We want a small pet companion robot, ball-shaped, for people who are out all day and miss their cat or dog. They drive it from a phone over Wi-Fi, look through its wide-angle camera by day and night, talk both ways, and it needs coloured eyes that give it some character. Plan on 200,000 a year. It's a mid-priced product: cost matters, but it has to feel solid in the hand. We sell online only, so it travels by courier, gets dropped, and comes back to us if it arrives scuffed, rattling or with a flat battery because it switched itself on in the box.

It should stay within 110 mm in every direction and under 320 g. It needs to do half a metre a second on a hard floor, turn on the spot and get over 5 mm door strips. Pets will bat it about, so it must get back on its feet by itself however it lands. Somebody will lean on it: 100 N on top mustn't break it. Expect pet hair everywhere. One charge should last 5 hours, with about a tenth of that spent driving. It has to work with our dock, which gives 5 V through two contacts 10 mm apart under the robot and sends out an infrared homing beacon. Owners must be able to swap a microSD card without tools.

We assemble in our own hall and buy from the usual consumer-electronics suppliers: board assemblers, spring and screw makers, sheet-metal and machine shops, extruders, plastic and rubber moulders, die casters, powder-metal firms, die cutters, platers and printers.

The designer's answer:

The hard requirements pull against each other. A ball rolls back to its feet easily but climbs badly; 5 hours needs a heavy cell, yet the limit is 320 g. I start with the floor.

**Getting a ball over a door strip**

The obvious ball robot has a large wheel on each side and lets the body hang between them. With a wheel of 48 mm radius, a 5 mm strip is like a slope of acos(43/48) = 26°. The hanging body must supply the reaction, so its centre of mass would have to lie 48 × sin 26° = 21 mm below the axle. With a cell and some ballast I expect about 8 mm. It would spin inside its wheels, and the camera would nod at every start.

Four small wheels under the ball keep the camera steady. But each wheel has to be driven to pull itself over the edge, and the belly between them can ground. A track drives both ends and the gap between them from one motor, so I choose two tracks. Each is a triangle: two 16 mm idlers 37 mm apart on the floor and a 23 mm drum above. The tracks are 9 mm wide, at 39 mm centres.

The worst drive load is turning on the spot, when all the ground contacts scrub sideways. At 285 g and a friction of 0.8, each track needs 0.8 × 2.8 N × 18.5/39 = 1.1 N. The drum's effective radius is 12.3 mm, so that is 13 mN m.

**Two drives beside one cell**

The budget is 2.4 W on average: processor and memory 0.75, radio 0.5, camera 0.3, eyes 0.25, sensors and motor board 0.15, converters 0.3, and the motors' 1.3 W for a tenth of the time. Five hours is 12 Wh. One 18650 cell of 3,350 mAh holds 12.4 Wh. It lies lengthwise between the wheel wells, where the gap is 19.7 mm at its middle and the cell is 18.6. A pouch cell would need its own hard tray to survive a courier's drop.

That leaves no width for ordinary geared can motors, which would lie across the cell's bay. So the motor goes inside the drum: a 16 mm brushless outer-rotor type, 1,600 rpm per volt. At its rated 0.45 A it gives 2.7 mN m, only 0.22 N at the track if it drives directly. Two spur stages, 12 to 42 teeth and 9 to 18, give 7:1 and return to the motor's own axis, so they fit in a thin housing outside the drum. At 85% efficiency the drum gets 16 mN m, or 1.3 N of pull, and 21 mN m at the drivers' 0.6 A limit. At 0.6 m/s the rotor turns at 3,270 rpm and needs 2.0 V, which leaves about 0.3 A of drive from a 3.7 V cell.

The gear covers are 62 mm apart over their outsides. A 96 mm ball already trims their lower edges, so this width sets the diameter.

Drums are die-cast zinc, reamed for two small ball bearings. Gears are acetal and nylon, which run dry on each other. Idlers are acetal on plain 2.5 mm stainless axles. The tracks are silicone loops, moulded 1.7% short so that they need no tensioner. The chassis is one PC-ABS moulding with side slides for the motor seats and axle bosses, which keeps all the axes of a side in one tool.

**Getting up again**

Mass must lie low. A sintered steel ballast fills the belly under the motor board and rises into the towers. I estimate the centre of mass 8.3 mm below the ball's centre, a righting moment of 2.8 N × 8.3 mm = 23 mN m when it lies on its side.

The speaker and antenna want to be high, away from the metal, and a plain ball has no room that high behind the crown: over the speaker's rear edge it would be 78 mm above the floor, and the speaker's face is at 82.5. So the cap runs out almost level into a peak at the rear. The price is a ridge that the robot could rest on upside down. I let the ridge rise by 1° to the rear and put a zinc weight in the chin, which brings the centre of mass to 1.6 mm ahead of the ball's centre. It then falls about 1.7 mm ahead of where the ridge begins, and the robot rolls off.

**Shells, face and boards**

No screw should show above the belly. Bowl and cap are white PC-ABS, 2 and 1.7 mm thick. Between them runs a black belt in two halves, visor and rear band, with tongues that the bowl and cap trap. Four screws go up from the wheel wells, through columns, into the cap; the drive module then hides them. All these shells are injection moulded, which 200,000 a year easily justifies. The visor is a polycarbonate that passes infrared, so the night lamps, range sensor and beacon receiver can sit unseen behind it; the lamps have no place in the model yet.

The camera looks up by 21° from about 58 mm above the floor, toward faces. Each eye is a milky iris lit from behind by eight colour LEDs. A small display would show more, but it is flat behind a curved face. The power key lies 0.2 mm below the ball's surface, so a roll or a parcel wall shouldn't press it. The card slot is in a fingertip scoop at the rear.

A moulded frame holds the cell down and carries the main board. An aluminium spreader sits above the processor: 0.75 W over about 2,500 mm² of surface at 10 W/m²K is a 30 K rise over the air inside.

Motors, bearings, bushes, cell, camera, cover glass, speaker, microphones, antenna, connectors and screws are bought.

**Wiring and assembly**

No lead crosses a moving joint. The drive module is built and tested alone: axles, motors, drums, gears, idlers, tracks, covers, then motor board, ballast and lid. The bowl takes contact strip, chin weight, sensors, cell, frame, rear band, main board and spreader, all from above; before the spreader goes on, the main board slides 9 mm to the rear, into the card's scoop. The face and cap are plugged in with slack leads and set on. The module goes in last, on four screws, and five spring pins connect it without a plug. A worn track is reached by removing those four screws. The motors are bonded in, so a dead one means a new drive module. The cell is buried: module, cap, face, spreader, main board, rear band and frame come off first. That stays open: from February 2027 the EU wants such cells replaceable by the owner. If it sells there, which has to be asked, the cell needs a hatch.

**Check against the brief**

- Size: met, 96 × 96 × 90 mm against 110.
- Mass: 285 g estimated, inside 320; to be weighed.
- Speed: met by calculation, 0.6 m/s against 0.5. Turning: met by calculation at a friction of 0.8, 1.3 N rated against 1.1; grippier floors are to be tested.
- 5 mm strip: missed if it is narrow. One that fits between the idlers pushes the tracks' lower run up, and the belly is 6.9 mm above the floor; band and lugs take 3.0 of that, so from 3.9 mm the lugs rub on it. On a broad strip the robot tilts, and the strip's edge stands at most 3.7 mm above the line of the tracks under the towers. Under the gear covers' feet, which hang 4.9 mm above that line, it stands at most 4.3. On paper that leaves 0.2 mm, but the idlers' play alone takes 0.1, so it isn't shown to clear. The grip on the edge is to be tested. Both kinds of strip need change 2 below.
- Righting: to be tested. The push off the ridge is only about 5 mN m, and deep carpet may hold it; if so, the ridge needs more slope.
- 100 N on top: with the robot's weight, each idler takes 26 N. The axle sees 26 × 5.9 mm over a section modulus of 1.53 mm³, about 100 MPa, and even annealed 304 yields only at about 205. The plastic round it sees 3 MPa on average, against about 50 for PC-ABS. These two hold on a flat floor; the cap and bowl above them are to be tested. If a rug edge puts everything on one axle, both figures double, so the axles must be cold-drawn, and the chassis beside the front axle is the place to watch in the test.
- Running time: to be tested, by day and by night; the estimated loads give 12.4/2.4 = 5.2 h, with little in hand for an ageing cell: after losing 4% it falls short, so the loads must come down. The budget has no line for the speaker, the night lamps or the sensors of change 1, and only 12.4/5 − 2.4 = 0.08 W is spare, less than night lamps draw. So the eyes go dark while the lamps are on, and the processor holds the lamps to the eyes' 0.25 W on average: a night takes 2.4 − 0.25 + 0.25 = 2.4 W and lasts 5.2 h too. The 0.08 W is left for the speaker and those sensors, so long talks are to be tested, and so is whether 0.25 W lights a room.
- Dock contacts: spacing met, two studs 10 mm apart; whether the dock reaches them, 6.6 mm above the floor, has to be asked. Homing: to be tested; the beacon receiver belongs on the sensor board, which is drawn bare. Card: a fingertip can press it through the latch's 1 mm stroke; how far the socket then pushes it out has to be worked out. Wide view, night view, talk and Wi-Fi range: to be tested.
- Hair: to be tested. The drive has no seals, only narrow gaps and closed wheel wells.
- Courier drops, and the key in a tight parcel: to be tested. The key is loose by 0.4 mm and needs a spring against rattling. Scuffs and the feel in the hand are to be tested too.
- Cost: not costed. The many moulds are the price of the hidden joints.

Two weak spots remain. There is no cliff sensor, so it can be driven down the stairs. And the heat spreader isn't grounded, so it can't be counted on as a radio screen until it gets a ground contact on the main board.

Next come a place for the night lamps, the key's spring and two larger changes, none of which the model below has yet. All hold up its release.

1. Stairs: range sensors that look down ahead of and behind each track, switched on only for driving, must stop both motors at an edge and then let the robot drive only away from it. How far ahead they must see at 0.6 m/s has to be worked out.
2. Door strips, narrow and broad: over the lugs, towers and lid must rise to more than 5 + 3.0 = 8.0 mm above the floor, and the gear covers' feet to more than 5. That takes room from the ballast, so righting has to be worked out again.

design.py (build123d, millimetres) builds the pieces and their assembly, and ends with product, the parts list, where each made piece names the folder of its shop programs. Its other words: bodies: what moves as one, the first standing still; joins: how the copies of a body hold; joints: a tree, each at 0 in the pose drawn; couples: gears, screws, belts and cables; followers: pushed along until they touch; rolls: how it runs on the floor; cables: drawn only; order: each copy with the way it comes from, and how far; show: about six seconds of the product at work; along: threaded on before the wire is fixed; yearly: how many are made in a year; spec: the ratings, loads, sizes and flows of such a product; drives: what moves each axis. Part 1 of 2:

FILE: design.py
"""Spherical pet companion robot on two triangular tracks. It faces -Y, and its left is +X."""
import math
from functools import cache

from build123d import *


# Ball
BALL_R, BALL_Z, WALL, CAP_WALL = 48, 41.5, 2, 1.7
BELLY_Z = 6.5
DRAFT = 0.7
SEAM_STEP = 15  # the seams are given as elevations at this step of azimuth, from the nose to the tail
LOW_SEAM = (-14.6, -12.7, -7.8, -3, 0.6, 2.9, 4.5, 5.3, 5.5, 5.5, 5.5, 5.5, 5.5)
TOP_SEAM = (38.8, 39.3, 40.3, 40.3, 38.9, 36.4, 33.3, 30.6, 29, 28, 27.3, 27, 27)
TONGUE_R, TONGUE_ANGLE, REBATE_R, REBATE_ANGLE = 46.9, 2.2, 47, 2.5  # lap joints of the shells
SIDE_GAP, BAND_WALL = 0.1, 2.15
# The cap's peak: a roof that runs out level over the ball's back, and a wall that rises to it from the seam
PEAK_HALF_WIDTH, PEAK_LENGTH, PEAK_LEAN, PEAK_FOOT = 41.2, 43.5, 3, 22
PEAK_LIFT, PEAK_FLARE, PEAK_EDGE, PEAK_BLEND = 1, 15, 18, 2.8  # degrees that the roof rises and widens rearward, how sharp its edge is, and its blend into the ball's sides
FAN_STEP = 3

# Face
LENS_TILT, BEZEL_D = 21.3, 17
SEAT_TAPER, BEZEL_STEP, BEZEL_PILOT = 12, 46.3, 15.3
GLASS_D, GLASS_T, GLASS_SAG, GLASS_Z, BEZEL_BACK, BEZEL_BORE = 12, 1, 0.7, 46, 43.9, 10.6
EYE_TURN, EYE_TILT, EYE_D = 32.5, 19, 27.2
EYE_FACE, EYE_SKIN, CUP_R, CUP_BORE_R, PUPIL_R, PUPIL_Z = 45, 1.2, 13.05, 11.9, 7.6, 43.4
GLINT_ARC, GLINT_W, GLINT_DOT, GLINT_DOT_D = ((-4, 1.5), (-1.9, 3.8), (1.4, 3.8)), 3.1, (1.8, -4.3), 2.8
EYE_FLOOR, CUP_FLANGE_R, CUP_WINDOW_R, EYE_LAP = PUPIL_Z - EYE_SKIN, 15.2, 9, 0.5  # the lens laps the iris, and the iris the pupil
EYE_BOARD_Z, EYE_BOARD_D, EYE_SCREWS, EYE_SOCKET_Y, EYE_LEDS = 38.7, 25, ((4.5, -1), (-3, -3.5)), 6, 8
BOND, SLIP = 0.05, 0.1  # a side: in bonded seats, and in loose ones
NOSE_HOLE_D, NOSE_HOLE_Y, NOSE_SEAT_Z = 2.2, -15, 42.2
CAMERA_Z, CAMERA_SHOULDER, CAMERA_FRONT, CAMERA_SCREWS = 33.4, 42.6, 45.7, ((7, 9), (-7, -9))
SEAL_D, SEAL_BORE, FOAM_T = 15.2, 9.6, 2
MIC_D, MIC_H, BOOT_D, BOOT_H, BOOT_FLOOR, SOCKET_D = 4, 1.5, 5.6, 2.4, 0.8, 7.8

# Cap
TOP_MIC_Y, SPEAKER_PORT_Y, PORT_D = 3, 29.4, 1.2
SPEAKER_Y, GRILLE_PITCH, GRILLE_SLOT = 21.5, 3, (11, 1.5)
DIMPLE_Y, DIMPLE_D, GROOVE_Y, GROOVE_SLOT = 8.3, 2.4, 38, (6, 1.5)
RECESS = 0.6  # dimple and groove are blind, so that no spill reaches the main board
SPEAKER_D, SPEAKER_OPEN, SPEAKER_Z, TOP_MIC_Z = 20, 16.8, 82.5, 86.9
FIN_Y, FIN_Z, FIN_L, FIN_T, ANTENNA = 35.4, 76, 19, 1.1, (18, 6, 0.2)

# Rear band
KEY_SIZE, KEY_X, KEY_Z, KEY_SEAT_Y, KEY_SUNK = (8, 5), 15.5, 54.7, 37.7, 0.2
KEY_FLANGE, KEY_GAP, SWITCH_TRAVEL = 1.2, 0.4, 0.25
CARD_Z, CARD_SLOT, CARD_TAIL_Y, CARD_STROKE = 53.85, (12.4, 2.5), 44.4, 1  # a microSD card, 11 x 15 x 1, latched in its push-push socket, whose nose enters the slot
SCOOP_R, SCOOP_Z, SCOOP_WALL = 8.5, 54.5, 1.1  # a fingertip follows the card through its stroke in this scoop
SCOOP_Y = CARD_TAIL_Y - CARD_STROKE + SCOOP_R

# Tracks
TRACK_X, TRACK_W, TRACK_T = 19.5, 9, 1.6
TRACK_GRIP = 0.4  # a track is drawn as moulded, so far inside its wheels; they stretch it by 1.7%, to 1 N, and its lugs then have the pitch of the drum's windows
LUGS, LUG_W, LUG_H, LUG_ROOT, LUG_TIP = 26, 3.6, 1.4, 2.8, 1.8
IDLER_D, IDLER_W, IDLER_Y, GROOVE_D, GROOVE_W, STUB_D, STUB_BORE = 16, 8, 18.5, 11, 4.2, 5, 1.6
FRONT_STUB, REAR_STUB = 2.5, 5
IDLER_Z = IDLER_D / 2 + TRACK_T - TRACK_GRIP
AXLE_D, AXLE_L, AXLE_CHAMFER, END_PLAY = 2.5, 47, 0.4, 0.2
AXLE_BOSS_D, AXLE_BOSS_BORE, AXLE_BOSS_X = 6.8, 5, 16.3
IDLER_STOPS = ((-IDLER_Y - 1.2, FRONT_STUB), (IDLER_Y + 1.2, REAR_STUB))  # a rib of the bowl stands before each idler's stub
IDLER_X = TRACK_X - IDLER_W / 2
IDLER_STEP = AXLE_L / 2 + END_PLAY - IDLER_X

# Drums, motors and gears; each is drawn along Z, from the drum's inner face outward
DRUM_D, DRUM_W, DRUM_Y, DRUM_Z = 23, 9, 5.5, 29.5
WINDOWS, WINDOW_W, WINDOW_L, BARREL_D, DRUM_BORE = 13, 4.5, 3.6, 19.6, 17.5
DRUM_X, RING_W = TRACK_X - DRUM_W / 2, (DRUM_W - WINDOW_W) / 2
WEB_T, HUB_D, HUB_FLATS, HUB_END = 1.4, 8, 7, 11.8
SHAFT_D, BEARING_D, BEARING_W, BEARING_FLANGE, BEARING_LIP = 2, 5, 1.5, 6.1, 0.5  # F682
SHAFT_FLAT, JOURNAL_D = 0.75, 1.5
SPOKES, SPIDER_D, SPIGOT_D, SPIGOT_L = 12, 16.4, 3.2, 1.7
MOTOR_HUB_D, MOTOR_HUB_FLAT, MOTOR_SEAT_X, MOTOR_BOSS_D, MOTOR_BOSS_X = 5.6, 1.7, 13.4, 8.4, 14.6
STATOR_D, ROTOR_D = 13, 16
COARSE, DRUM_TEETH, SMALL_TEETH, SHIFT = 1, 18, 9, 0.3
FINE, PINION_TEETH, LARGE_TEETH, FINE_SHIFT = 0.5, 12, 42, 0.35
COARSE_FACE, FINE_FACE, PINION_FACE = (9.5, 12.2), (12.7, 14.3), (12.5, 14.3)
RATIO = DRUM_TEETH / SMALL_TEETH * LARGE_TEETH / PINION_TEETH
CENTRES, LAY_ANGLE = COARSE * (DRUM_TEETH + SMALL_TEETH) / 2, 250
LAY_Y, LAY_Z = DRUM_Y + CENTRES * math.cos(math.radians(LAY_ANGLE)), DRUM_Z + CENTRES * math.sin(math.radians(LAY_ANGLE))
PIN_D, PIN_L, PIN_X = 1.5, 10, 20
BUSH_D, BUSH_L, BUSH_FLANGE, BUSH_LIP = 3, 1.3, 4, 0.3
PRESS, LIGHT_PRESS, PUSH, RUN = 0.04, 0.01, 0.05, 0.2  # on the diameter: tight in plastics, tight for bearings and captive pins, pushed in by hand, and running in a moulded bore
LEAD_IN = 0.3

# Chassis
SLAB_X, SLAB_Y, SLAB_TOP, SLAB_CORNER, THIN = 13.6, 28, 13.6, 2.5, 1.3
TOWER_X, TOWER_TOP, TOWER_FOOT, TOWER_HEAD = 11.65, 32.5, (-16, 21), (-1.7, 12)
CORE_Y, CORE_TOP, CORE_BLEND, CRADLE_R = 8.7, 25, 1.5, 12
FLANGE_X, COVER_X, COVER_OUT, RECESS_X, RECESS_D = 24.8, 26, 31, 24.1, 12.4
HOUSING_FRONT, HOUSING_WAIST, HOUSING_REAR, SKIRT_Z, COVER_WALL = -11.5, 13.3, 17.9, 4.5, 1.15  # left and right alike
COVER_NICK, COVER_PAD, COVER_PAD_Z = (0.7, 3), (0.3, 4), 16  # a nick in the top front corner, and a pad on the right cover's front
COVER_SCREWS, COVER_BOSS_D = ((-8.2, 27.4), (14.6, 19.2)), 3.8
CHASSIS_SCREWS, CHASSIS_SEAT_Z = [(sx * 8.8, sy * 23.5) for sx in (1, -1) for sy in (-1, 1)], 11
TAB_W, TAB_L, TAB_Z, SLOT_H = 9.4, 2.2, 8.2, 1.8
POGO_Y, POGO_PITCH, POGO_PINS, POGO_TOP = -4.5, 2.54, 5, 14.4
HOLLOW_X, HOLLOW_Y, WING_X, WING_Y = 11.9, SLAB_Y - 1.4, 22.8, CORE_Y - 1.4
LID_T, BALLAST_T, FILM_T, BALLAST_TOP = 1.2, 2, 0.3, 14.4
LID_SCREWS, STUDS = ((17.5, -4.2), (-17.5, -4.2)), ((5, -9.7), (-5, -9.7))
STUD_D, STUD_PROUD, STUD_TAIL_D, STUD_TAIL_L, SLEEVE_D, FILM_HOLE_D = 3.5, 0.3, 2, 1.4, 5.7, 4.4
MOTOR_BOARD, PEGS = (22, 30, 0.8), ((8.7, -12.7), (-8.7, 12.7))
LEAD_X, LEAD_Y, LEAD_SLOT = 8.4, 2.4, (2.2, 8.2)  # the motors' sockets under the motor board, and the way of their plugs through the towers
LEAD_WALL_X = 13.7  # behind the drum's rim a motor's lead lies flat on the tower's wall, fixed with the motor's glue
PLUG_BAY_X, PLUG_BAY_W = (6.3, 16.4), 9.6  # the ballast leaves this room for a socket and its lead
BALLAST_Z = BELLY_Z + LID_T
MOTOR_BOARD_Z = BALLAST_Z + BALLAST_T + FILM_T
CEILING_Z = SLAB_TOP - THIN

# Bowl: the plan of a wheel well (x, y, corner radius) and its side view (y, z)
WELL_PLAN = ((10.9, -23, 3), (14.3, -28.2, 2), (14.3, -31.7, 1), (27.8, -31.7, 3.5), (29.2, HOUSING_FRONT - 0.7, 0.8), (31.7, HOUSING_FRONT - 0.7, 0.7), (31.7, 20.5, 4), (26.5, 30.5, 3), (14.3, 30.5, 0.8), (14.3, 28.2, 2), (10.9, 23, 3))
WELL_TOP, WELL_FOOT = 43.5, 4
WELL_SIDE = ((-36, 0), (-36, 13), (-15, WELL_TOP), (23.5, WELL_TOP), (33, 16), (33, 0))
DECK_Z, FLOOR_Z = WELL_TOP + THIN, SLAB_TOP + THIN
COLUMNS, COLUMN_TOP, COLUMN_D, COLUMN_BORE, COLUMN_FLOOR = [(s * 26, y) for s in (1, -1) for y in (-6.5, 17.5)], 69, 7.6, 5, 1.6
FRAME_SCREWS = [(s * 14.5, y) for s in (1, -1) for y in (-7.5, 20.3)]
FRAME_BOSS_Z, CHASSIS_BOSS_Z = DECK_Z - 5.6, 19.6  # where those bosses end
CELL_D, CELL_L, CELL_Y, CELL_Z = 18.6, 68, 1, 26  # an 18650 cell with its protection board
CELL_STOP_X, CELL_STOP_T, CELL_STOP_TOP = 5, 1.5, 24  # ribs before the cell's ends
SENSOR_BOARD, SENSOR_Y, SENSOR_Z, SENSOR_SOCKET_X = (27, 11, 1), -38.5, 32.5, -2.5
RANGE_AT, RANGE_BODY, RANGE_H, RANGE_PITCH = (3.2, 2.2), (4.4, 2.4), 1, 3  # the range sensor
BAFFLE, BAFFLE_BORE, BAFFLE_SQUEEZE = (7.4, 4.6), (2.2, 2.4), 0.3
GUIDE, GUIDE_X, GUIDE_Y = (2.8, 3.8), SENSOR_BOARD[0] / 2 + 0.3, SENSOR_Y - SENSOR_BOARD[2] / 2
CHIN_W, CHIN_Y, CHIN_Z, CHIN_GAP, CAST_DRAFT = 46, -33.4, (15, 26.8), 0.2, 1.5  # the chin weight
STRIP = (14, 3.4)

# Frame and main board
DECK_T, DECK_X, DECK_FRONT, DECK_REAR, SADDLE_X = 1.5, 32, -16, 33, 8.6
SADDLE_Z, CELL_PAD = CELL_Z + CELL_D / 2 + 1.4, (10, 36)
BOARD_X, BOARD_FRONT, BOARD_Z, BOARD_T = 22, -21, 52, 1
BOARD_LEFT_Y, BOARD_RIGHT_Y, CARD_TONGUE, CARD_NOTCH = 33.5, 36.5, (8.3, 43.3), (4.2, 42.1)  # its rear edge
BOARD_SCREWS, BOARD_PROPS = [(s * 19.2, y) for s in (1, -1) for y in (-12.8, 18.5)], ((13, 30.5), (-13, 30.5))
CHIP_Y, CHIP_W, CHIP_H, PAD_T, PAD_SQUEEZE = 5.5, 10, 0.9, 2, 0.4
SPREADER_T, SPREADER_BAR, SPREADER_PLATE, SPREADER_X = 1, (59, 15), (24, 30), 26
SWITCH_Y, SWITCH_BODY, SWITCH_TIP = 31.7, (4.6, 3, 3.3), 34.2
MAIN_SOCKETS = {"Camera": (0, -15.5), "Sensors": (-14.3, -17.9), "Left eye": (18, -6), "Right eye": (-18, -6), "Nose microphone": (13, -17.9), "Top microphone": (-11.5, 23.4),
                "Speaker": (18.2, 24.5), "Antenna": (-1.6, 22.9), "Cell": (-18.4, 25.4), "Drive module": (-13, 32.9)}  # all on top
BOARD_TOP = BOARD_Z + BOARD_T
SPREADER_Z = BOARD_TOP + CHIP_H + PAD_T - PAD_SQUEEZE
PILOT, PC_PILOT = 0.8, 0.85  # pilot holes of thread-forming screws, as a share of their diameter

UP = (Align.CENTER, Align.CENTER, Align.MIN)
CENTRE = Vector(0, 0, BALL_Z)


def ray(turn, tilt):
    """The direction so many degrees round from the nose and up from the equator."""
    a, e = math.radians(turn), math.radians(tilt)
    return Vector(math.cos(e) * math.sin(a), -math.cos(e) * math.cos(a), math.sin(e))


def facing(turn, tilt):
    return Plane(CENTRE, x_dir=ray(turn + 90, 0), z_dir=ray(turn, tilt))


def outboard(side, x, y, z):
    """Z runs outward along a wheel's axis; side is 1 on the left and -1 on the right."""
    return Plane((side * x, y, z), x_dir=(0, 1, 0), z_dir=(side, 0, 0))


def on_drum(side, z=0, spin=0):
    """On a drum's axis, z outward from its inner face; a spin of 90 turns X upward."""
    return outboard(side, DRUM_X + z, DRUM_Y, DRUM_Z).location * Rot(0, 0, side * spin)


def slope(length, angle=DRAFT):
    return length * math.tan(math.radians(angle))


LENS = facing(0, LENS_TILT)
EYES = [facing(side * EYE_TURN, EYE_TILT) for side in (1, -1)]
REAR = Plane((0, 0, 0), x_dir=(-1, 0, 0), z_dir=(0, 1, 0))
RANGE_SEAT = Plane((RANGE_AT[0], SENSOR_Y - SENSOR_BOARD[2], SENSOR_Z + RANGE_AT[1]), x_dir=(1, 0, 0), z_dir=(0, -1, 0))


def ball(radius):
    return Solid.make_sphere(radius, Plane(CENTRE, x_dir=(0, 1, 0)))


def dome(radius):
    """The ball about a piece's own origin, for the pieces that lie in the visor."""
    return Solid.make_sphere(radius, Plane.XZ.rotated((0, 90, 0)))


def post(d, z0, z1, at=(0, 0), plane=Plane.XY, draft=DRAFT):
    """A round boss or core pin that is d across at z0 and narrows toward z1."""
    foot = Plane(plane.from_local_coords((*at, z0)), x_dir=plane.x_dir, z_dir=plane.z_dir * math.copysign(1, z1 - z0))
    length = abs(z1 - z0)
    return Solid.make_cone(d / 2, d / 2 - slope(length, draft), length, foot) if draft else Solid.make_cylinder(d / 2, length, foot)


def pilot(screw, z0, z1, at, plane=Plane.XY):
    """The cored hole for a thread-forming screw that enters at z0."""
    return post(screw * PILOT + slope(abs(z1 - z0), 0.6), z0, z1, at, plane, 0.6)


def seat_radius(diameter, z):
    """The tapered seat of the bezel or of an eye, which has that diameter at the ball's face."""
    return diameter / 2 - slope(math.sqrt(BALL_R ** 2 - diameter ** 2 / 4) - z, SEAT_TAPER)


def seat_cone(diameter, inset=0, plane=Plane.XY, z0=40, z1=50):
    return Solid.make_cone(seat_radius(diameter, z0) - inset, seat_radius(diameter, z1) - inset, z1 - z0, plane.offset(z0))


def rounded(corners):
    """A face through corners (x, y, radius)."""
    with BuildSketch() as sketch:
        with BuildLine():
            FilletPolyline(*[c[:2] for c in corners], radius=[c[2] for c in corners], close=True)
        make_face()
    face = sketch.face()
    return face if face.normal_at().Z > 0 else -face


def outline(points):
    face = Face(Wire.make_polygon(points))
    return face if face.normal_at().Z > 0 else -face


def seam_line(seam, shift, radius):
    rays = [ray(180 + k * SEAM_STEP, seam[abs(len(seam) - 1 - k)] + shift) for k in range(2 * len(seam) - 2)]
    return Edge.make_spline([CENTRE + way * radius for way in rays], periodic=True, parameters=list(range(len(rays) + 1)))


def beside_seam(seam, shift, way, inner=43, outer=62):
    """All that lies above or below a seam: its face points to the ball's centre, and is swept along way."""
    return Solid.extrude(Face.make_surface_from_curves(seam_line(seam, shift, inner), seam_line(seam, shift, outer)), Vector(way) * 90)


ABOVE, BELOW = (0, 0, 1), (0, 0, -1)


def crown_radius(way, wall):
    """How far the cap's skin, less wall, lies from the ball's centre in that direction."""
    lean, radius = slope(1, PEAK_LEAN) / PEAK_LENGTH, BALL_R - wall
    tangent = math.asin(way.Y) + math.radians(PEAK_LIFT + PEAK_FLARE * way.X ** 2 / (way.X ** 2 + way.Z ** 2))
    roof = math.cos(max(tangent, 0)) / radius
    side = (math.hypot(way.X / (PEAK_HALF_WIDTH - wall), way.Y / (PEAK_LENGTH - wall)) + way.Z * lean) / (1 + PEAK_FOOT * lean)
    rise = max((roof ** PEAK_EDGE + side ** PEAK_EDGE) ** (-1 / PEAK_EDGE) - radius, 0)
    return radius + rise ** 2 / (rise + PEAK_BLEND * (1 - way.Z)) if rise else radius


def crown(wall):
    """The cap's skin, or the room under it, lofted through planes fanned about X."""
    sections = []
    for fan in range(21, 160, FAN_STEP):
        ways = [ray(0, fan) * math.cos(math.radians(a)) + Vector(math.sin(math.radians(a)), 0, 0) for a in range(-66, 67, FAN_STEP)]
        points, root = [CENTRE + way * crown_radius(way, wall) for way in ways], CENTRE + ray(0, fan) * (8 - wall)
        sections.append(Wire([Edge.make_spline(points, parameters=list(range(len(points)))), Edge.make_line(points[-1], root), Edge.make_line(root, points[0])]))
    return Solid.make_loft(sections)


def gear(module, teeth, shift=0, backlash=0.1, turn=0):
    """An involute spur gear of 20 degrees, with a tooth at the angle turn."""
    pressure, pitch = math.radians(20), module * teeth / 2
    base, tip, root = pitch * math.cos(pressure), pitch + module * (1 + shift - 0.1 * (shift > 0)), pitch - module * (1.25 - shift)
    involute = lambda a: math.tan(a) - a
    half = lambda r: (math.pi / 2 + 2 * shift * math.tan(pressure) - backlash) / teeth + involute(pressure) - involute(math.acos(min(base / r, 1)))
    at = lambda r, a: (r * math.cos(a), r * math.sin(a))
    radii = [max(base, root) + (tip - max(base, root)) * f for f in (0, 0.15, 0.4, 0.7, 1)]
    edges = []
    for k in range(teeth):
        a, step = math.radians(turn) + 2 * math.pi * k / teeth, 2 * math.pi / teeth
        for way in (-1, 1):
            edges.append(Edge.make_spline([at(r, a + way * half(r)) for r in radii]))
            if root < base:
                edges.append(Edge.make_line(at(root, a + way * half(root)), at(base, a + way * half(root))))
        edges.append(Edge.make_three_point_arc(at(tip, a - half(tip)), at(tip, a), at(tip, a + half(tip))))
        edges.append(Edge.make_three_point_arc(at(root, a + half(root)), at(root, a + step / 2), at(root, a + step - half(root))))
    face = Face(Wire(edges))
    return face if face.normal_at().Z > 0 else -face


def turned(*points):
    """A solid of revolution about Z through points (radius, z)."""
    return Solid.revolve(Face(Wire.make_polygon([(r, 0, z) for r, z in points])), 360, Axis.Z)


def countersink(at, plane=Plane.XY):
    """The seat of a countersunk 1.7 screw that goes in along -Z."""
    return plane.location * Pos(*at) * turned((0, 0.1), (1.65, 0.1), (1.65, -0.15), (0.95, -0.85), (0.95, -2), (0, -2))


# ---- Body

@cache
def socket(grow):
    """The bowl's room for the drive module: two wheel wells and the bay between them. Grown by a wall, it is their outside."""
    with BuildPart() as well:
        with BuildSketch(Plane.XY.offset(WELL_FOOT - 8)):
            add(rounded(WELL_PLAN))
            offset(amount=grow + slope(8))
        extrude(amount=WELL_TOP + 8, taper=DRAFT)
        with BuildSketch(Plane.YZ):
            add(outline(WELL_SIDE))
            if grow:
                offset(amount=grow, kind=Kind.INTERSECTION)
        extrude(amount=40, mode=Mode.INTERSECT)
    with BuildPart() as bay:
        with BuildSketch():
            RectangleRounded(2 * (SLAB_X + 0.5 + grow), 2 * (SLAB_Y + 0.5 + grow), 1 + grow)
            with Locations((0, -SLAB_Y)):
                RectangleRounded(TAB_W + 1.2 + 2 * grow, 2 * (TAB_L + 0.5 + grow), 1 + grow)
        extrude(amount=SLAB_TOP + grow, taper=DRAFT)
        add(well.part)
        add(well.part.mirror(Plane.YZ))
    return bay.part


def idler_stop(y, stub):
    """A rib in the left well that keeps an idler on its axle; its foot is a lead-in for the stub."""
    face = IDLER_X + IDLER_W + stub + END_PLAY
    with BuildPart() as rib:
        with BuildSketch(Plane.XY.offset(BELLY_Z)):
            with Locations((face + 3.05, y)):
                Rectangle(6, 1)
        extrude(amount=WELL_TOP, taper=-DRAFT)
        split(bisect_by=Plane((face, y, IDLER_Z + 0.3), z_dir=(1, 0, 0.4)))
    return rib.part


@cache
def make_bowl():
    inner = BALL_R - WALL
    with BuildPart() as room:
        with BuildSketch(Plane.YZ):  # the ball's inside, which opens with draft above the equator
            with BuildLine():
                floor = math.asin((BELLY_Z + WALL - BALL_Z) / inner)
                rim = [(inner * math.cos(a), BALL_Z + inner * math.sin(a)) for a in (floor, floor / 2, math.radians(-1))]
                ThreePointArc(*rim)
                Polyline(rim[2], (rim[2][0] + slope(60, 1), rim[2][1] + 60), (0, rim[2][1] + 60), (0, rim[0][1]), rim[0])
            make_face()
        revolve(axis=Axis.Z)
    with BuildPart() as fittings:  # what stands inside
        add(socket(THIN))
        add([post(4.4, FLOOR_Z - 0.5, CHASSIS_BOSS_Z, at) for at in CHASSIS_SCREWS])
        for side in (1, -1):
            for y in (-13, 13):  # the cell's cradle
                with BuildSketch(Plane.XY.offset(FLOOR_Z - 0.5)):
                    with Locations((side * 7, y)):
                        Rectangle(6.6, 1.3)
                extrude(amount=8, taper=DRAFT)
        with BuildSketch(Plane.XY.offset(8)):  # its end stops are ribs that run out to the wall
            with Locations((0, CELL_Y)):
                with GridLocations(2 * CELL_STOP_X, CELL_L + 12.2, 2, 2):
                    Rectangle(CELL_STOP_T, 12)
        extrude(amount=CELL_STOP_TOP - 8, taper=DRAFT)
        with BuildSketch(Plane.XY.offset(14)):  # the sensor board's guides
            with Locations((GUIDE_X, GUIDE_Y), (-GUIDE_X, GUIDE_Y)):
                Rectangle(*GUIDE)
        extrude(amount=SENSOR_Z - 14, taper=DRAFT)
        add(post(CELL_D, -CELL_L / 2 + CELL_Y, CELL_L / 2 + CELL_Y, (0, CELL_Z), REAR, 0), mode=Mode.SUBTRACT)
        with BuildSketch(Plane.XY.offset(SENSOR_Z - SENSOR_BOARD[1] / 2)):
            with Locations((0, SENSOR_Y - SENSOR_BOARD[2] / 2)):
                Rectangle(SENSOR_BOARD[0] + 0.4, SENSOR_BOARD[2] + 0.25)
        extrude(amount=8, taper=-DRAFT, mode=Mode.SUBTRACT)
    stops = [idler_stop(*stop) for stop in IDLER_STOPS]
    with BuildPart() as bowl:
        add(ball(BALL_R))
        add(room.part - fittings.part, mode=Mode.SUBTRACT)
        add(beside_seam(LOW_SEAM, 0, ABOVE), mode=Mode.SUBTRACT)
        add(beside_seam(LOW_SEAM, -REBATE_ANGLE, ABOVE) & ball(REBATE_R), mode=Mode.SUBTRACT)
        with Locations((0, 0, BELLY_Z)):
            Box(2 * WELL_PLAN[1][0] + 6, 100, 20, align=(Align.CENTER, Align.CENTER, Align.MAX), mode=Mode.SUBTRACT)
        with Locations((0, 0, 1)):
            Box(100, 100, 20, align=(Align.CENTER, Align.CENTER, Align.MAX), mode=Mode.SUBTRACT)
        add(socket(0) - stops - [stop.mirror(Plane.YZ) for stop in stops], mode=Mode.SUBTRACT)
        add([post(COLUMN_D, DECK_Z - 0.5, COLUMN_TOP, at) for at in COLUMNS])
        add([post(4.4, WELL_TOP + 0.5, FRAME_BOSS_Z, at) for at in FRAME_SCREWS])
        add([post(COLUMN_BORE, WELL_TOP - 0.5, COLUMN_TOP - COLUMN_FLOOR, at) for at in COLUMNS], mode=Mode.SUBTRACT)
        add([post(2.3, COLUMN_TOP - 3, COLUMN_TOP + 1, at, draft=0) for at in COLUMNS], mode=Mode.SUBTRACT)
        add([pilot(2, DECK_Z + 0.1, FRAME_BOSS_Z - 0.1, at) for at in FRAME_SCREWS], mode=Mode.SUBTRACT)
        add([pilot(2, SLAB_TOP - 0.1, CHASSIS_BOSS_Z + 0.1, at) for at in CHASSIS_SCREWS], mode=Mode.SUBTRACT)
        with Locations((0, POGO_Y, SLAB_TOP)):
            Box(STRIP[0] + 0.3, STRIP[1] + 0.3, 4, mode=Mode.SUBTRACT)
    return bowl.part


def band():
    """The black belt round the ball, with a tongue on each edge that bowl and cap close over."""
    skin = ball(BALL_R + 2) - ball(TONGUE_R)
    with BuildPart() as belt:
        add(ball(BALL_R) - ball(BALL_R - BAND_WALL))
        add(beside_seam(TOP_SEAM, TONGUE_ANGLE, BELOW, 30, 70), mode=Mode.INTERSECT)
        add(beside_seam(LOW_SEAM, -TONGUE_ANGLE, BELOW, 20), mode=Mode.SUBTRACT)
        add(skin & beside_seam(LOW_SEAM, 0, BELOW), mode=Mode.SUBTRACT)
        add(skin & beside_seam(TOP_SEAM, 0, ABOVE), mode=Mode.SUBTRACT)
    return belt.part


def eye_key(grow):
    """A cone on the visor's inside, under an eye; it enters a notch in the cup's flange and sets the glints upright."""
    return Pos(0, -CUP_FLANGE_R) * turned((0, EYE_FLOOR - grow), (0.5 + grow, EYE_FLOOR - grow), (2 + grow, EYE_FLOOR + 2), (0, EYE_FLOOR + 2))


@cache
def make_visor():
    nose, within = (0, NOSE_HOLE_Y), ball(BALL_R - WALL / 2)
    with BuildPart() as visor:
        add(band())
        split(bisect_by=Plane.XZ.offset(SIDE_GAP / 2))
        add([post(3.8, BALL_R, CAMERA_Z, at, LENS, 0.6) & within for at in CAMERA_SCREWS])
        add(post(SOCKET_D + 0.2, BALL_R, NOSE_SEAT_Z - BOOT_H, nose, LENS) & within)
        add([eye.location * eye_key(0) for eye in EYES])
        add([pilot(1.7, CAMERA_Z - 0.1, CAMERA_Z + 10, at, LENS) for at in CAMERA_SCREWS], mode=Mode.SUBTRACT)
        add(post(BOOT_D - 0.2, NOSE_SEAT_Z - 4, NOSE_SEAT_Z, nose, LENS, 0), mode=Mode.SUBTRACT)
        add(post(NOSE_HOLE_D, 40, 50, nose, LENS, 0), mode=Mode.SUBTRACT)
        add([seat_cone(BEZEL_D, 0, LENS, BEZEL_STEP), post(BEZEL_PILOT, BEZEL_STEP + 0.1, BEZEL_BACK, plane=LENS)], mode=Mode.SUBTRACT)
        add([seat_cone(EYE_D, 0, eye) for eye in EYES], mode=Mode.SUBTRACT)
    return visor.part


def key_way(grow):
    """The power key's way through the rear band. Grown by a wall, it is the key's guide."""
    with BuildPart() as way:
        with BuildSketch(REAR.offset(KEY_SEAT_Y)):
            with Locations((-KEY_X, KEY_Z)):
                SlotOverall(*[size + 2 * grow for size in KEY_SIZE])
        extrude(amount=BALL_R - KEY_SEAT_Y, taper=-DRAFT)
    return way.part


def scoop(grow):
    return Solid.make_sphere(SCOOP_R + grow, Plane((0, SCOOP_Y, SCOOP_Z), x_dir=(0, 1, 0)))


@cache
def make_rear_band():
    within = dome(BALL_R - WALL / 2).translate(CENTRE)
    with BuildPart() as rear:
        add(band())
        split(bisect_by=REAR.offset(SIDE_GAP / 2))
        add([key_way(RUN + KEY_FLANGE) & within, scoop(SCOOP_WALL) & within])
        add([key_way(RUN), scoop(0)], mode=Mode.SUBTRACT)
        with BuildSketch(REAR.offset(BALL_R)):
            with Locations((0, CARD_Z)):
                RectangleRounded(*CARD_SLOT, 0.2)
        extrude(amount=-SCOOP_R, mode=Mode.SUBTRACT)
    return rear.part


@cache
def make_cap():
    speaker, mic, top = (0, SPEAKER_Y), (0, TOP_MIC_Y), 95
    with BuildPart() as fittings:  # what hangs inside
        add([post(4.8, top, COLUMN_TOP, at, draft=0.6) for at in COLUMNS])
        add(post(SPEAKER_D + 3.2, top, SPEAKER_Z - 1.5, speaker, draft=1.5))
        add(post(SOCKET_D + 0.2, top, TOP_MIC_Z - BOOT_H, mic))
        with BuildSketch(Plane.XY.offset(FIN_Z)):
            with Locations((0, FIN_Y)):
                Rectangle(FIN_L, FIN_T)
        extrude(amount=top - FIN_Z, taper=-DRAFT)
        add([pilot(2, COLUMN_TOP - 0.1, COLUMN_TOP + 8.5, at) for at in COLUMNS], mode=Mode.SUBTRACT)
        add(post(SPEAKER_D + 0.2, SPEAKER_Z - 2, SPEAKER_Z, speaker, draft=0), mode=Mode.SUBTRACT)
        add(post(SPEAKER_OPEN + 1, SPEAKER_Z - 1, top + 1, speaker), mode=Mode.SUBTRACT)
        add(post(BOOT_D - 0.2, TOP_MIC_Z - 4, TOP_MIC_Z, mic, draft=0), mode=Mode.SUBTRACT)
    with BuildPart() as recesses:
        with BuildSketch(Plane.XY.offset(SPEAKER_Z + 1)):
            with Locations((0, DIMPLE_Y)):
                Circle(DIMPLE_D / 2)
            with Locations((0, GROOVE_Y)):
                SlotOverall(*GROOVE_SLOT)
        extrude(amount=8)
        add(crown(RECESS), mode=Mode.SUBTRACT)
    with BuildPart() as cap:
        add(crown(0))
        add(crown(CAP_WALL) - fittings.part, mode=Mode.SUBTRACT)
        add(beside_seam(TOP_SEAM, 0, BELOW, 44, 70), mode=Mode.SUBTRACT)
        add(beside_seam(TOP_SEAM, REBATE_ANGLE, BELOW, 44.5, 70) & ball(REBATE_R), mode=Mode.SUBTRACT)
        with Locations((0, 0, COLUMN_TOP - 8)):
            Box(120, 120, 40, align=(Align.CENTER, Align.CENTER, Align.MAX), mode=Mode.SUBTRACT)
        with BuildSketch(Plane.XY.offset(SPEAKER_Z + 1)):
            with Locations(mic, (0, SPEAKER_PORT_Y)):
                Circle(PORT_D / 2)
            with Locations(speaker):
                with GridLocations(0, GRILLE_PITCH, 1, 3):
                    SlotOverall(*GRILLE_SLOT)
        extrude(amount=8, taper=DRAFT, mode=Mode.SUBTRACT)
        add(recesses.part, mode=Mode.SUBTRACT)
    return cap.part


def make_bezel():
    """Its shoulder stops on a step in the visor."""
    edge, mouth, spigot = math.sqrt(BALL_R ** 2 - BEZEL_D ** 2 / 4), GLASS_D / 2 + BOND, BEZEL_PILOT / 2 - BOND
    with BuildPart() as bezel:
        add(turned((spigot - LEAD_IN, BEZEL_BACK), (spigot - 0.05, BEZEL_BACK + LEAD_IN), (spigot, BEZEL_STEP), (seat_radius(BEZEL_D, BEZEL_STEP) - BOND, BEZEL_STEP),
                   (BEZEL_D / 2 - BOND, edge), (8.2, edge + 0.45), (7.5, edge + 0.55), (mouth + 0.3, GLASS_Z + GLASS_T), (mouth, GLASS_Z + GLASS_T), (mouth, GLASS_Z),
                   (BEZEL_BORE / 2, GLASS_Z), (BEZEL_BORE / 2, GLASS_Z - 1), (5.9, GLASS_Z - 1), (6, BEZEL_BACK)))
    return bezel.part


def glints(grow):
    """The two lights in a pupil."""
    with BuildSketch() as lights:
        SlotArc(Edge.make_three_point_arc(*GLINT_ARC), GLINT_W + 2 * grow)
        with Locations(GLINT_DOT):
            Circle(GLINT_DOT_D / 2 + grow)
    return lights.sketch


def make_eye_lens():
    """The clear dome over an eye, flush with the visor. Its skirt stops on the cup's rim and shuts the iris in."""
    with BuildPart() as lens:
        add(seat_cone(EYE_D, BOND, z0=EYE_FACE) & dome(BALL_R))
        add(post(2 * (CUP_BORE_R - SLIP - EYE_LAP), EYE_FACE - 1, BALL_R) & dome(BALL_R - EYE_SKIN), mode=Mode.SUBTRACT)
    return lens.part


def make_eye_cup():
    """Its rim and two posts are the whites of the eye. The LEDs light the iris through four windows in its floor; its flange lies on the visor's inside."""
    under = EYE_FLOOR - EYE_SKIN
    with BuildPart() as flange:
        add(post(2 * CUP_FLANGE_R, EYE_FLOOR, EYE_FACE) & dome(BALL_R - BAND_WALL))
        add(eye_key(BOND), mode=Mode.SUBTRACT)
    with BuildPart() as cup:
        add([flange.part, post(2 * CUP_R, EYE_FLOOR, EYE_FACE), post(2 * CUP_R, EYE_FLOOR, EYE_BOARD_Z)])
        chamfer(cup.edges().sort_by(Axis.Z)[-1], LEAD_IN / 2)
        add([post(2 * CUP_BORE_R, EYE_FACE, EYE_FLOOR), post(2 * CUP_BORE_R, EYE_BOARD_Z, under)], mode=Mode.SUBTRACT)
        with BuildSketch(Plane.XY.offset(under)):
            Circle(CUP_BORE_R - 0.2)
            Circle(CUP_WINDOW_R, mode=Mode.SUBTRACT)
            with PolarLocations(CUP_WINDOW_R, 4, 45):
                Rectangle(8, 1.4, mode=Mode.SUBTRACT)
        extrude(amount=EYE_SKIN, mode=Mode.SUBTRACT)
        with BuildSketch(Plane.XY.offset(EYE_FLOOR)):
            add(glints(0))
        extrude(amount=EYE_SKIN)
        add([post(3.3, under + 0.5, EYE_BOARD_Z, at) for at in EYE_SCREWS])
        add([post(1.4 * PC_PILOT, EYE_BOARD_Z - 1, EYE_FLOOR + 0.1, at, draft=0) for at in EYE_SCREWS], mode=Mode.SUBTRACT)
    return cup.part


def make_iris():
    """A milky dish that falls from the cup's rim to the pupil, which its lip holds down."""
    bore, edge = PUPIL_R + EYE_LAP + SLIP, CUP_BORE_R - SLIP
    with BuildPart() as iris:
        add(turned((bore, EYE_FLOOR), (CUP_WINDOW_R, EYE_FLOOR), (edge - 0.1, EYE_FACE - 1.3), (edge, EYE_FACE), (edge - EYE_LAP, EYE_FACE),
                   (PUPIL_R, PUPIL_Z + 0.35), (PUPIL_R, PUPIL_Z), (bore, PUPIL_Z)))
    return iris.part


def make_pupil():
    """The opaque mask in the middle of an eye; the cup's posts key it."""
    with BuildPart() as pupil:
        with BuildSketch(Plane.XY.offset(PUPIL_Z)):
            Circle(PUPIL_R + EYE_LAP)
            add(glints(SLIP), mode=Mode.SUBTRACT)
        extrude(amount=-EYE_SKIN)
    return pupil.part


def make_mic_boot():
    with BuildPart() as boot:
        add(turned((0.7, 0), (BOOT_D / 2 - 0.3, 0), (BOOT_D / 2, -0.3), (BOOT_D / 2, -BOOT_H), (MIC_D / 2 - 0.12, -BOOT_H), (MIC_D / 2 - 0.12, -BOOT_FLOOR), (0.7, -BOOT_FLOOR)))
    return boot.part


def make_lens_seal():
    with BuildPart() as seal:
        Cylinder(SEAL_D / 2, FOAM_T, align=UP)
        Hole(SEAL_BORE / 2)
    return seal.part


def make_sensor_baffle():
    """Two tunnels from the range sensor to the visor, so that the sensor doesn't see its own light in it. It sits over the sensor, and the visor squeezes it."""
    with BuildPart() as baffle:
        with BuildSketch():
            RectangleRounded(*BAFFLE, 1.5)
        extrude(amount=10)
        add(dome(BALL_R - BAND_WALL + BAFFLE_SQUEEZE).translate(RANGE_SEAT.to_local_coords(CENTRE)), mode=Mode.INTERSECT)
        Box(*RANGE_BODY, RANGE_H, align=UP, mode=Mode.SUBTRACT)
        with BuildSketch(Plane.XY.offset(RANGE_H)):
            with GridLocations(RANGE_PITCH, 0, 2, 1):
                RectangleRounded(*BAFFLE_BORE, 0.6)
        extrude(amount=10, mode=Mode.SUBTRACT)
    return baffle.part


def chin_slots():
    """The room for the bowl's ribs in the chin weight, open below."""
    with BuildPart() as slots:
        with BuildSketch(Plane.XY.offset(CELL_STOP_TOP + CHIN_GAP)):
            with Locations((0, CHIN_Y)):
                with GridLocations(2 * CELL_STOP_X, 0, 2, 1):
                    Rectangle(CELL_STOP_T, BALL_R)
        extrude(amount=CHIN_Z[0] - CHIN_Z[1], taper=-CAST_DRAFT)
        with BuildSketch(Plane.XY.offset(CHIN_Z[1])):
            with Locations((0, GUIDE_Y + GUIDE[1] / 2 + CHIN_GAP)):
                with GridLocations(2 * GUIDE_X, 0, 2, 1):
                    RectangleRounded(GUIDE[0] + CHIN_GAP, 12, 0.4, align=(Align.CENTER, Align.MAX))
        extrude(amount=CHIN_Z[0] - CHIN_Z[1] - 1, taper=-CAST_DRAFT)
    return slots.part


def make_chin_weight():
    """It brings the centre of mass ahead of the ball's centre, so that the robot rolls off the cap's ridge. It straddles those ribs, under the sensor board."""
    with BuildPart() as weight:
        with BuildSketch(Plane.XY.offset(CHIN_Z[1])):
            with Locations((0, CHIN_Y)):
                Rectangle(CHIN_W, BALL_R, align=(Align.CENTER, Align.MAX))
        extrude(amount=CHIN_Z[0] - CHIN_Z[1], taper=CAST_DRAFT)
        add(ball(BALL_R - WALL - BOND), mode=Mode.INTERSECT)
        add(chin_slots(), mode=Mode.SUBTRACT)
    return weight.part


def key_face(less):
    """The ball that the key's face lies on, in the key's own frame."""
    return dome(BALL_R - KEY_SUNK - less).translate((KEY_X, BALL_Z - KEY_Z, -KEY_SEAT_Y))


def make_power_key():
    """Along Z from the face of its flange; the stem presses the switch. Its face is sunk under the ball's, so that a roll over the floor doesn't work it."""
    length, width = KEY_SIZE
    with BuildPart() as hollow:
        with BuildSketch(Plane.XY.offset(-KEY_FLANGE)):
            SlotOverall(length - 2, width - 2)
            Rectangle(1.4, width, mode=Mode.SUBTRACT)
        extrude(amount=10, taper=DRAFT)
        add(key_face(KEY_FLANGE), mode=Mode.INTERSECT)
    with BuildPart() as key:
        with BuildSketch():
            SlotOverall(length, width)
        extrude(amount=10, taper=DRAFT)
        add(key_face(0), mode=Mode.INTERSECT)
        with BuildSketch():
            SlotOverall(length + 2 * KEY_FLANGE, width + 2 * KEY_FLANGE)
        extrude(amount=-KEY_FLANGE)
        add(hollow.part, mode=Mode.SUBTRACT)
        with BuildSketch(Plane.XY.offset(-KEY_FLANGE)):
            Rectangle(1.4, width - 2)
        extrude(amount=SWITCH_TIP + KEY_GAP - KEY_SEAT_Y + KEY_FLANGE)
    return key.part


@cache
def make_frame():
    """A deck on the two wheel wells; its saddle holds the cell down, its posts carry the main board and the heat spreader."""
    top = DECK_Z + DECK_T
    with BuildPart() as frame:
        with BuildSketch(Plane.XY.offset(DECK_Z)):
            half = [(DECK_X - 9, DECK_FRONT, 3), (DECK_X, DECK_FRONT + 4, 3), (DECK_X, 23, 3), (DECK_X - 14, DECK_REAR, 3)]
            add(rounded(half + [(-x, y, r) for x, y, r in reversed(half)]))
        extrude(amount=DECK_T, taper=DRAFT)
        for z0, z1, less, mode in ((DECK_Z, SADDLE_Z, 0, Mode.ADD), (top, SADDLE_Z + DECK_T, DECK_T, Mode.SUBTRACT)):
            with BuildSketch(Plane.XY.offset(z0)):
                with Locations((0, (DECK_FRONT + DECK_REAR) / 2)):
                    RectangleRounded(2 * (SADDLE_X - less), DECK_REAR - DECK_FRONT - 5 - 2 * less, 3 - less)
            extrude(amount=z1 - z0, taper=2, mode=mode)
        spreader = [(side * SPREADER_X, CHIP_Y) for side in (1, -1)]
        add([post(3.9, top, BOARD_Z, at) for at in BOARD_SCREWS] + [post(2.2, top, BOARD_Z, at) for at in BOARD_PROPS] + [post(4.1, top, SPREADER_Z, at) for at in spreader])
        add([pilot(1.7, BOARD_Z + 0.1, top - 0.5, at) for at in BOARD_SCREWS], mode=Mode.SUBTRACT)
        add([pilot(1.7, SPREADER_Z + 0.1, SPREADER_Z - 6.5, at) for at in spreader], mode=Mode.SUBTRACT)
        with Locations(*[(*at, top) for at in COLUMNS]):
            Hole(COLUMN_D / 2 + 0.3)
        with Locations(*[(*at, top) for at in FRAME_SCREWS]):
            Hole(1.15)
    return frame.part


def make_cell_pad():
    with BuildPart() as pad:
        with BuildSketch():
            RectangleRounded(*CELL_PAD, 1)
        extrude(amount=FOAM_T)
    return pad.part


def make_thermal_pad():
    with BuildPart() as pad:
        with BuildSketch():
            RectangleRounded(CHIP_W, CHIP_W, 1)
        extrude(amount=PAD_T)
    return pad.part


def spreader_corners():
    (a, b), (c, d) = [(w / 2, h / 2) for w, h in (SPREADER_BAR, SPREADER_PLATE)]
    quarter = [(a, b, 2), (c, b, 2), (c, d, 2)]
    half = quarter + [(-x, y, r) for x, y, r in reversed(quarter)]
    return half + [(-x, -y, r) for x, y, r in half]


def make_heat_spreader():
    with BuildPart() as spreader:
        extrude(rounded(spreader_corners()), amount=SPREADER_T)
        with GridLocations(2 * SPREADER_X, 0, 2, 1):
            Cylinder(1, 4, mode=Mode.SUBTRACT)
    return spreader.part


# ---- Drive module

def flange_lean(z):
    """The inner face of a gear housing's back wall."""
    return FLANGE_X + slope(z - BELLY_Z, 0.6)


def hollow_plan(inset):
    """The room in the chassis floor and under the two towers, seen from below."""
    with BuildSketch() as plan:
        RectangleRounded(2 * (HOLLOW_X - inset), 2 * (HOLLOW_Y - inset), 3)
        RectangleRounded(2 * (WING_X - inset), 2 * (WING_Y - inset), 1)
    return plan.sketch


def screw_corners(grow):
    """The four corners of that room, which the screws into the bowl pass through."""
    with BuildSketch() as corners:
        with Locations(*[(x + math.copysign(2, x), y + math.copysign(2, y)) for x, y in CHASSIS_SCREWS]):
            RectangleRounded(10.8 + 2 * grow, 10.8 + 2 * grow, 3.4 + grow)
    return corners.sketch


def cradle(grow):
    """The room round the left drum, which opens outward."""
    return post(2 * (CRADLE_R + grow), SLAB_X - 1, 40, (DRUM_Y, DRUM_Z), Plane.YZ, -DRAFT)


def motor_seat():
    """The room for a motor's spigot and flatted hub, along Z from the seat's floor; the flat is toward X."""
    depth = MOTOR_BOSS_X - MOTOR_SEAT_X
    with BuildPart() as seat:
        extrude(flatted(MOTOR_HUB_D, MOTOR_HUB_FLAT, 2 * BOND), amount=depth)
        extrude(Plane.XY.offset(depth) * flatted(MOTOR_HUB_D, MOTOR_HUB_FLAT, 2 * BOND + 2 * LEAD_IN), amount=-LEAD_IN, taper=45)
        add(post(SPIGOT_D + 2 * BOND, 0, -2.2, draft=0))
    return seat.part

@cache
def make_chassis():
    drum, lay, cover_in = (DRUM_Y, DRUM_Z), (LAY_Y, LAY_Z), COVER_OUT - THIN
    foot, lobe = IDLER_Y - IDLER_D / 2 - 0.3, HOUSING_REAR - COVER_WALL
    back = [(-foot, BELLY_Z), (foot, BELLY_Z), (foot, 11), (12, 15.2), (lobe, 17.5), (lobe, 23), drum, (HOUSING_FRONT, DRUM_Z), (HOUSING_FRONT, 14.5), (-foot, 11)]  # the idlers slide past it
    side_view = outline([(-40, BELLY_Z), (40, BELLY_Z), (40, SLAB_TOP), (TOWER_FOOT[1], SLAB_TOP), (TOWER_HEAD[1], TOWER_TOP), (TOWER_HEAD[0], TOWER_TOP), (TOWER_FOOT[0], SLAB_TOP), (-40, SLAB_TOP)])
    with BuildPart() as blend:  # between a tower's front and its inner wall
        with BuildSketch(Plane.XY.offset(BELLY_Z)) as corner:
            with Locations((SLAB_X, -CORE_Y)):
                Rectangle(1.4, 2 * CORE_BLEND + 1, align=(Align.MAX, Align.CENTER))
                Rectangle(CORE_BLEND + 0.5, CORE_BLEND + 0.5, align=(Align.MIN, Align.MIN))
            fillet(corner.vertices().sort_by_distance((SLAB_X, -CORE_Y))[0], CORE_BLEND)
        extrude(amount=CORE_TOP - BELLY_Z, taper=DRAFT)
        extrude(Plane.YZ * side_view, amount=20, mode=Mode.INTERSECT)
    with BuildPart() as tower:
        with BuildSketch(Plane.XY.offset(BELLY_Z)):
            with Locations(((SLAB_X - 1 + COVER_X - 0.3) / 2, 0)):
                Rectangle(COVER_X - 0.3 - SLAB_X + 1, 2 * CORE_Y)
        extrude(amount=CORE_TOP - BELLY_Z, taper=DRAFT)
        with BuildPart():  # the back wall of the gear housing
            extrude(Plane.YZ.offset(FLANGE_X) * outline(back), amount=COVER_X - FLANGE_X)
            split(bisect_by=Plane((FLANGE_X, 0, BELLY_Z), z_dir=(1, 0, FLANGE_X - flange_lean(BELLY_Z + 1))))
        with BuildSketch(Plane.XY.offset(BELLY_Z)):  # a rib under the rear edge of the motor's boss
            with Locations((MOTOR_BOSS_X - 0.75, DRUM_Y + MOTOR_BOSS_D / 2 - 0.75)):
                Rectangle(2, 2)
        extrude(amount=CORE_TOP - BELLY_Z, taper=DRAFT)
        add([post(COVER_BOSS_D, COVER_X - 0.5, cover_in, at, Plane.YZ) for at in COVER_SCREWS])
        add(cradle(0), mode=Mode.SUBTRACT)
        add(post(RECESS_D, COVER_OUT, RECESS_X, lay, Plane.YZ), mode=Mode.SUBTRACT)
    with BuildPart() as motor_boss:
        add(post(MOTOR_BOSS_D, SLAB_X - 1, MOTOR_BOSS_X, drum, Plane.YZ))
        split(bisect_by=Plane.XY.offset(TOWER_TOP), keep=Keep.BOTTOM)
    with BuildPart() as tower_room:
        with BuildSketch(Plane.XY.offset(CEILING_Z - 1)):
            with Locations(((SLAB_X + WING_X) / 2 - 0.05, 0)):
                RectangleRounded(WING_X - SLAB_X - 0.2, 2 * WING_Y - 0.3, 0.8)
        extrude(amount=CORE_TOP - THIN - CEILING_Z + 1, taper=DRAFT)
        add(cradle(THIN), mode=Mode.SUBTRACT)
        with BuildSketch(Plane.XY.offset(LAY_Z - 2)):  # the seat of the layshaft's pin
            with Locations((PIN_X + 1, LAY_Y)):
                Rectangle(4, 4)
        extrude(amount=10, taper=-DRAFT, mode=Mode.SUBTRACT)
    with BuildPart() as hollow:
        with BuildSketch(Plane.XY.offset(BELLY_Z)):
            add(hollow_plan(0))
        extrude(amount=CEILING_Z - BELLY_Z, taper=DRAFT)
        add([tower_room.part, tower_room.part.mirror(Plane.YZ)])
        extrude(Plane.XY.offset(BELLY_Z) * screw_corners(0), amount=SLAB_TOP - BELLY_Z, taper=-DRAFT, mode=Mode.SUBTRACT)
        with BuildSketch(Plane.XY.offset(BALLAST_Z + BALLAST_T)):
            with Locations(*[(x, y - 2) for x, y in LID_SCREWS]):
                SlotCenterToCenter(4, 3.7, 90)
        extrude(amount=CORE_TOP, taper=-DRAFT, mode=Mode.SUBTRACT)
        for x, y in PEGS:  # four pads press on the motor board, and two pegs locate it
            add([post(3, SLAB_TOP, MOTOR_BOARD_Z + MOTOR_BOARD[2], at) for at in ((x, y), (-x, y))], mode=Mode.SUBTRACT)
            add(post(1.45, SLAB_TOP, MOTOR_BOARD_Z + 0.1, (x, y), draft=0), mode=Mode.SUBTRACT)
    with BuildPart() as chassis:
        with BuildSketch(Plane.XZ):
            half = [(SLAB_X, BELLY_Z), (SLAB_X - slope(TOWER_TOP - BELLY_Z), TOWER_TOP), (TOWER_X + slope(TOWER_TOP - SLAB_TOP), TOWER_TOP), (TOWER_X, SLAB_TOP)]
            add(outline(half + [(-x, z) for x, z in reversed(half)]))
        extrude(amount=SLAB_Y + 1, both=True)
        extrude(Plane.YZ * side_view, amount=20, both=True, mode=Mode.INTERSECT)
        with BuildSketch(Plane.XY.offset(BELLY_Z)):
            half = [(SLAB_X - SLAB_CORNER, -SLAB_Y), (SLAB_X + 2, -SLAB_Y + SLAB_CORNER + 2), (SLAB_X + 2, SLAB_Y - SLAB_CORNER - 2), (SLAB_X - SLAB_CORNER, SLAB_Y)]
            add(outline(half + [(-x, y) for x, y in reversed(half)]))
        extrude(amount=30, taper=DRAFT, mode=Mode.INTERSECT)
        for feature in (tower.part, blend.part, motor_boss.part):
            add([feature, feature.mirror(Plane.YZ)])
        for side in (1, -1):
            across = outboard(side, 0, 0, 0)
            with BuildSketch(Plane.XY.offset(SLAB_TOP)):  # a panel stiffens the wall under the motor
                with Locations((side * (TOWER_X + 0.3), DRUM_Y - 0.3)):
                    Rectangle(1, 12)
            extrude(amount=TOWER_TOP - SLAB_TOP, taper=DRAFT)
            add([post(AXLE_BOSS_D, SLAB_X - 1, AXLE_BOSS_X, (y, side * IDLER_Z), across) for y in (IDLER_Y, -IDLER_Y)])
        add(hollow.part, mode=Mode.SUBTRACT)
        with Locations((0, -SLAB_Y, TAB_Z)):  # this tab lets the module enter the bowl one way round only
            Box(TAB_W, 2 * TAB_L, LID_T, align=UP)
        with Locations((0, -HOLLOW_Y + 1, TAB_Z - 0.1)):
            Box(TAB_W + 1, 2, 2, align=UP, mode=Mode.SUBTRACT)
        with Locations((0, -SLAB_Y, TAB_Z + LID_T)):
            Box(TAB_W, 4, SLOT_H, align=UP, mode=Mode.SUBTRACT)
        for side in (1, -1):
            across = outboard(side, 0, 0, 0)
            for y in (IDLER_Y, -IDLER_Y):  # the idler's hub runs inside the boss's rim, which keeps hair off the axle
                add([post(AXLE_D + PUSH, 11, 20, (y, side * IDLER_Z), across, 0), post(AXLE_BOSS_BORE, AXLE_BOSS_X, IDLER_X - END_PLAY, (y, side * IDLER_Z), across)], mode=Mode.SUBTRACT)
            add(post(PIN_D - LIGHT_PRESS, PIN_X, COVER_X, (LAY_Y, side * LAY_Z), across, 0), mode=Mode.SUBTRACT)
            add([pilot(1.7, cover_in + 0.1, COVER_X - 0.7, (y, side * z), across) for y, z in COVER_SCREWS], mode=Mode.SUBTRACT)
            add(on_drum(side, MOTOR_SEAT_X - DRUM_X, 90) * motor_seat(), mode=Mode.SUBTRACT)
            with BuildSketch(Plane.XY.offset(CEILING_Z)):  # the motor's plug passes here
                with Locations((side * (SLAB_X + 0.2 + LEAD_SLOT[0] / 2), LEAD_Y)):
                    Rectangle(*LEAD_SLOT)
            extrude(amount=CORE_TOP - CEILING_Z - 2, mode=Mode.SUBTRACT)
        add([post(4.4, BELLY_Z - 0.1, CHASSIS_SEAT_Z, at) for at in CHASSIS_SCREWS], mode=Mode.SUBTRACT)
        with Locations(*[(*at, SLAB_TOP) for at in CHASSIS_SCREWS]):
            CounterSinkHole(1.15, 1.9, 4, 90)
        add([pilot(1.7, BALLAST_Z + BALLAST_T - 0.1, BALLAST_Z + BALLAST_T + 6.5, at) for at in LID_SCREWS], mode=Mode.SUBTRACT)
        with Locations((0, POGO_Y, SLAB_TOP)):
            with GridLocations(POGO_PITCH, 0, POGO_PINS, 1):
                Hole(0.9, 2)
    return chassis.part


def flatted(d, flat, grow=0):
    """The section of the motor's hub or shaft; the flat takes the torque."""
    with BuildSketch() as section:
        Circle((d + grow) / 2)
        split(bisect_by=Plane.YZ.offset(flat + grow / 2), keep=Keep.BOTTOM)
    return section.sketch


def gear_room(wall, top):
    """The room in a gear cover, open at the top."""
    front, waist, rear, floor = HOUSING_FRONT + wall, HOUSING_WAIST - wall, HOUSING_REAR - wall, SKIRT_Z + wall - 0.05
    return outline([(front, floor + 4), (front + 4, floor), (waist - 4, floor), (waist, floor + 4), (waist, 13 + wall / 2), (rear, 16.2 + wall / 2), (rear, top), (front, top)])


@cache
def make_left_gear_cover():
    """A collar on the chassis's front boss pilots it and the layshaft's pin clocks it, so that the screws only hold it on."""
    depth = COVER_OUT - COVER_X
    with BuildPart() as cover:
        with BuildSketch(Plane.YZ.offset(COVER_X)):
            add(outline([(HOUSING_FRONT, SKIRT_Z), (HOUSING_WAIST, SKIRT_Z), (HOUSING_WAIST, 12.8), (HOUSING_REAR, 16), (HOUSING_REAR, TOWER_TOP), (HOUSING_FRONT, TOWER_TOP)]))
        extrude(amount=depth, taper=DRAFT)
        add(ball(BALL_R), mode=Mode.INTERSECT)  # its foot closes the bowl's skirt
        with BuildSketch(Plane.XY.offset(TOWER_TOP)):
            with Locations((COVER_OUT, HOUSING_FRONT)):
                RegularPolygon(COVER_NICK[0], 4)
        extrude(amount=-COVER_NICK[1], mode=Mode.SUBTRACT)
        with BuildSketch(Plane.YZ.offset(COVER_X)):
            add(gear_room(COVER_WALL, TOWER_TOP + 1))
        extrude(amount=depth - THIN, taper=DRAFT, mode=Mode.SUBTRACT)
        add(post(3.6, COVER_OUT - 1, DRUM_X + FINE_FACE[1] + END_PLAY, (LAY_Y, LAY_Z), Plane.YZ))
        add(post(COVER_BOSS_D + 1.5, COVER_OUT - 1, COVER_OUT - THIN - 1, COVER_SCREWS[0], Plane.YZ))
        add(post(COVER_BOSS_D - 2 * slope(depth - THIN + 0.5) + PUSH, COVER_OUT - THIN, COVER_X, COVER_SCREWS[0], Plane.YZ, -2), mode=Mode.SUBTRACT)
        add(post(BUSH_D - PRESS, COVER_X, COVER_OUT + 1, (DRUM_Y, DRUM_Z), Plane.YZ, 0), mode=Mode.SUBTRACT)
        add(post(BUSH_FLANGE + 0.2, COVER_X, COVER_OUT - BUSH_L + BUSH_LIP, (DRUM_Y, DRUM_Z), Plane.YZ, 0), mode=Mode.SUBTRACT)
        add(post(PIN_D + PUSH, COVER_X, PIN_X + PIN_L + 0.25, (LAY_Y, LAY_Z), Plane.YZ, 0), mode=Mode.SUBTRACT)  # blind: the pin can't walk out
        add([countersink(at, Plane.YZ.offset(COVER_OUT)) for at in COVER_SCREWS], mode=Mode.SUBTRACT)
    return cover.part


def make_right_gear_cover():
    with BuildPart() as cover:
        add(make_left_gear_cover().mirror(Plane.YZ))
        with BuildSketch(Plane.YZ.offset(-COVER_X)):
            with Locations((HOUSING_FRONT, COVER_PAD_Z)):
                Rectangle(2 * COVER_PAD[0], COVER_PAD[1])
        extrude(amount=COVER_X - COVER_OUT + THIN / 2, taper=DRAFT)
    return cover.part


def make_belly_lid():
    under = Plane.XY.offset(BELLY_Z).reverse()
    with BuildPart() as lid:
        with BuildSketch(Plane.XY.offset(BELLY_Z)):
            add(hollow_plan(0.2))
            add(screw_corners(0.2), mode=Mode.SUBTRACT)
        extrude(amount=LID_T)
        add([post(SLEEVE_D, BELLY_Z + 0.5, BALLAST_Z + BALLAST_T - SLIP, at) for at in STUDS])  # they keep the studs off the ballast
        with BuildSketch(Plane.XY.offset(BALLAST_Z)):  # a rib props each end against the chassis
            with Locations((0, HOLLOW_Y - 0.9), (0, 4 - HOLLOW_Y)):
                Rectangle(6, 1.1)
        extrude(amount=CEILING_Z - BALLAST_Z - SLIP, taper=DRAFT)
        add([post(STUD_D + RUN, BELLY_Z, MOTOR_BOARD_Z, at, draft=0) for at in STUDS], mode=Mode.SUBTRACT)
        add([countersink(tuple(under.to_local_coords(Vector(*at, BELLY_Z)))[:2], under) for at in LID_SCREWS], mode=Mode.SUBTRACT)
    return lid.part


def plug_bays():
    with BuildSketch() as bays:
        with Locations((0, LEAD_Y)):
            with GridLocations(sum(PLUG_BAY_X), 0, 2, 1):
                Rectangle(PLUG_BAY_X[1] - PLUG_BAY_X[0], PLUG_BAY_W)
    return bays.sketch


def ballast_plan():
    with BuildSketch() as plan:
        Rectangle(MOTOR_BOARD[0] + 1, MOTOR_BOARD[1] + 1)
        Rectangle(2 * WING_X - 0.9, 2 * WING_Y - 0.9)
        add(plug_bays(), mode=Mode.SUBTRACT)
        fillet(plan.vertices(), 0.8)
    return plan.sketch
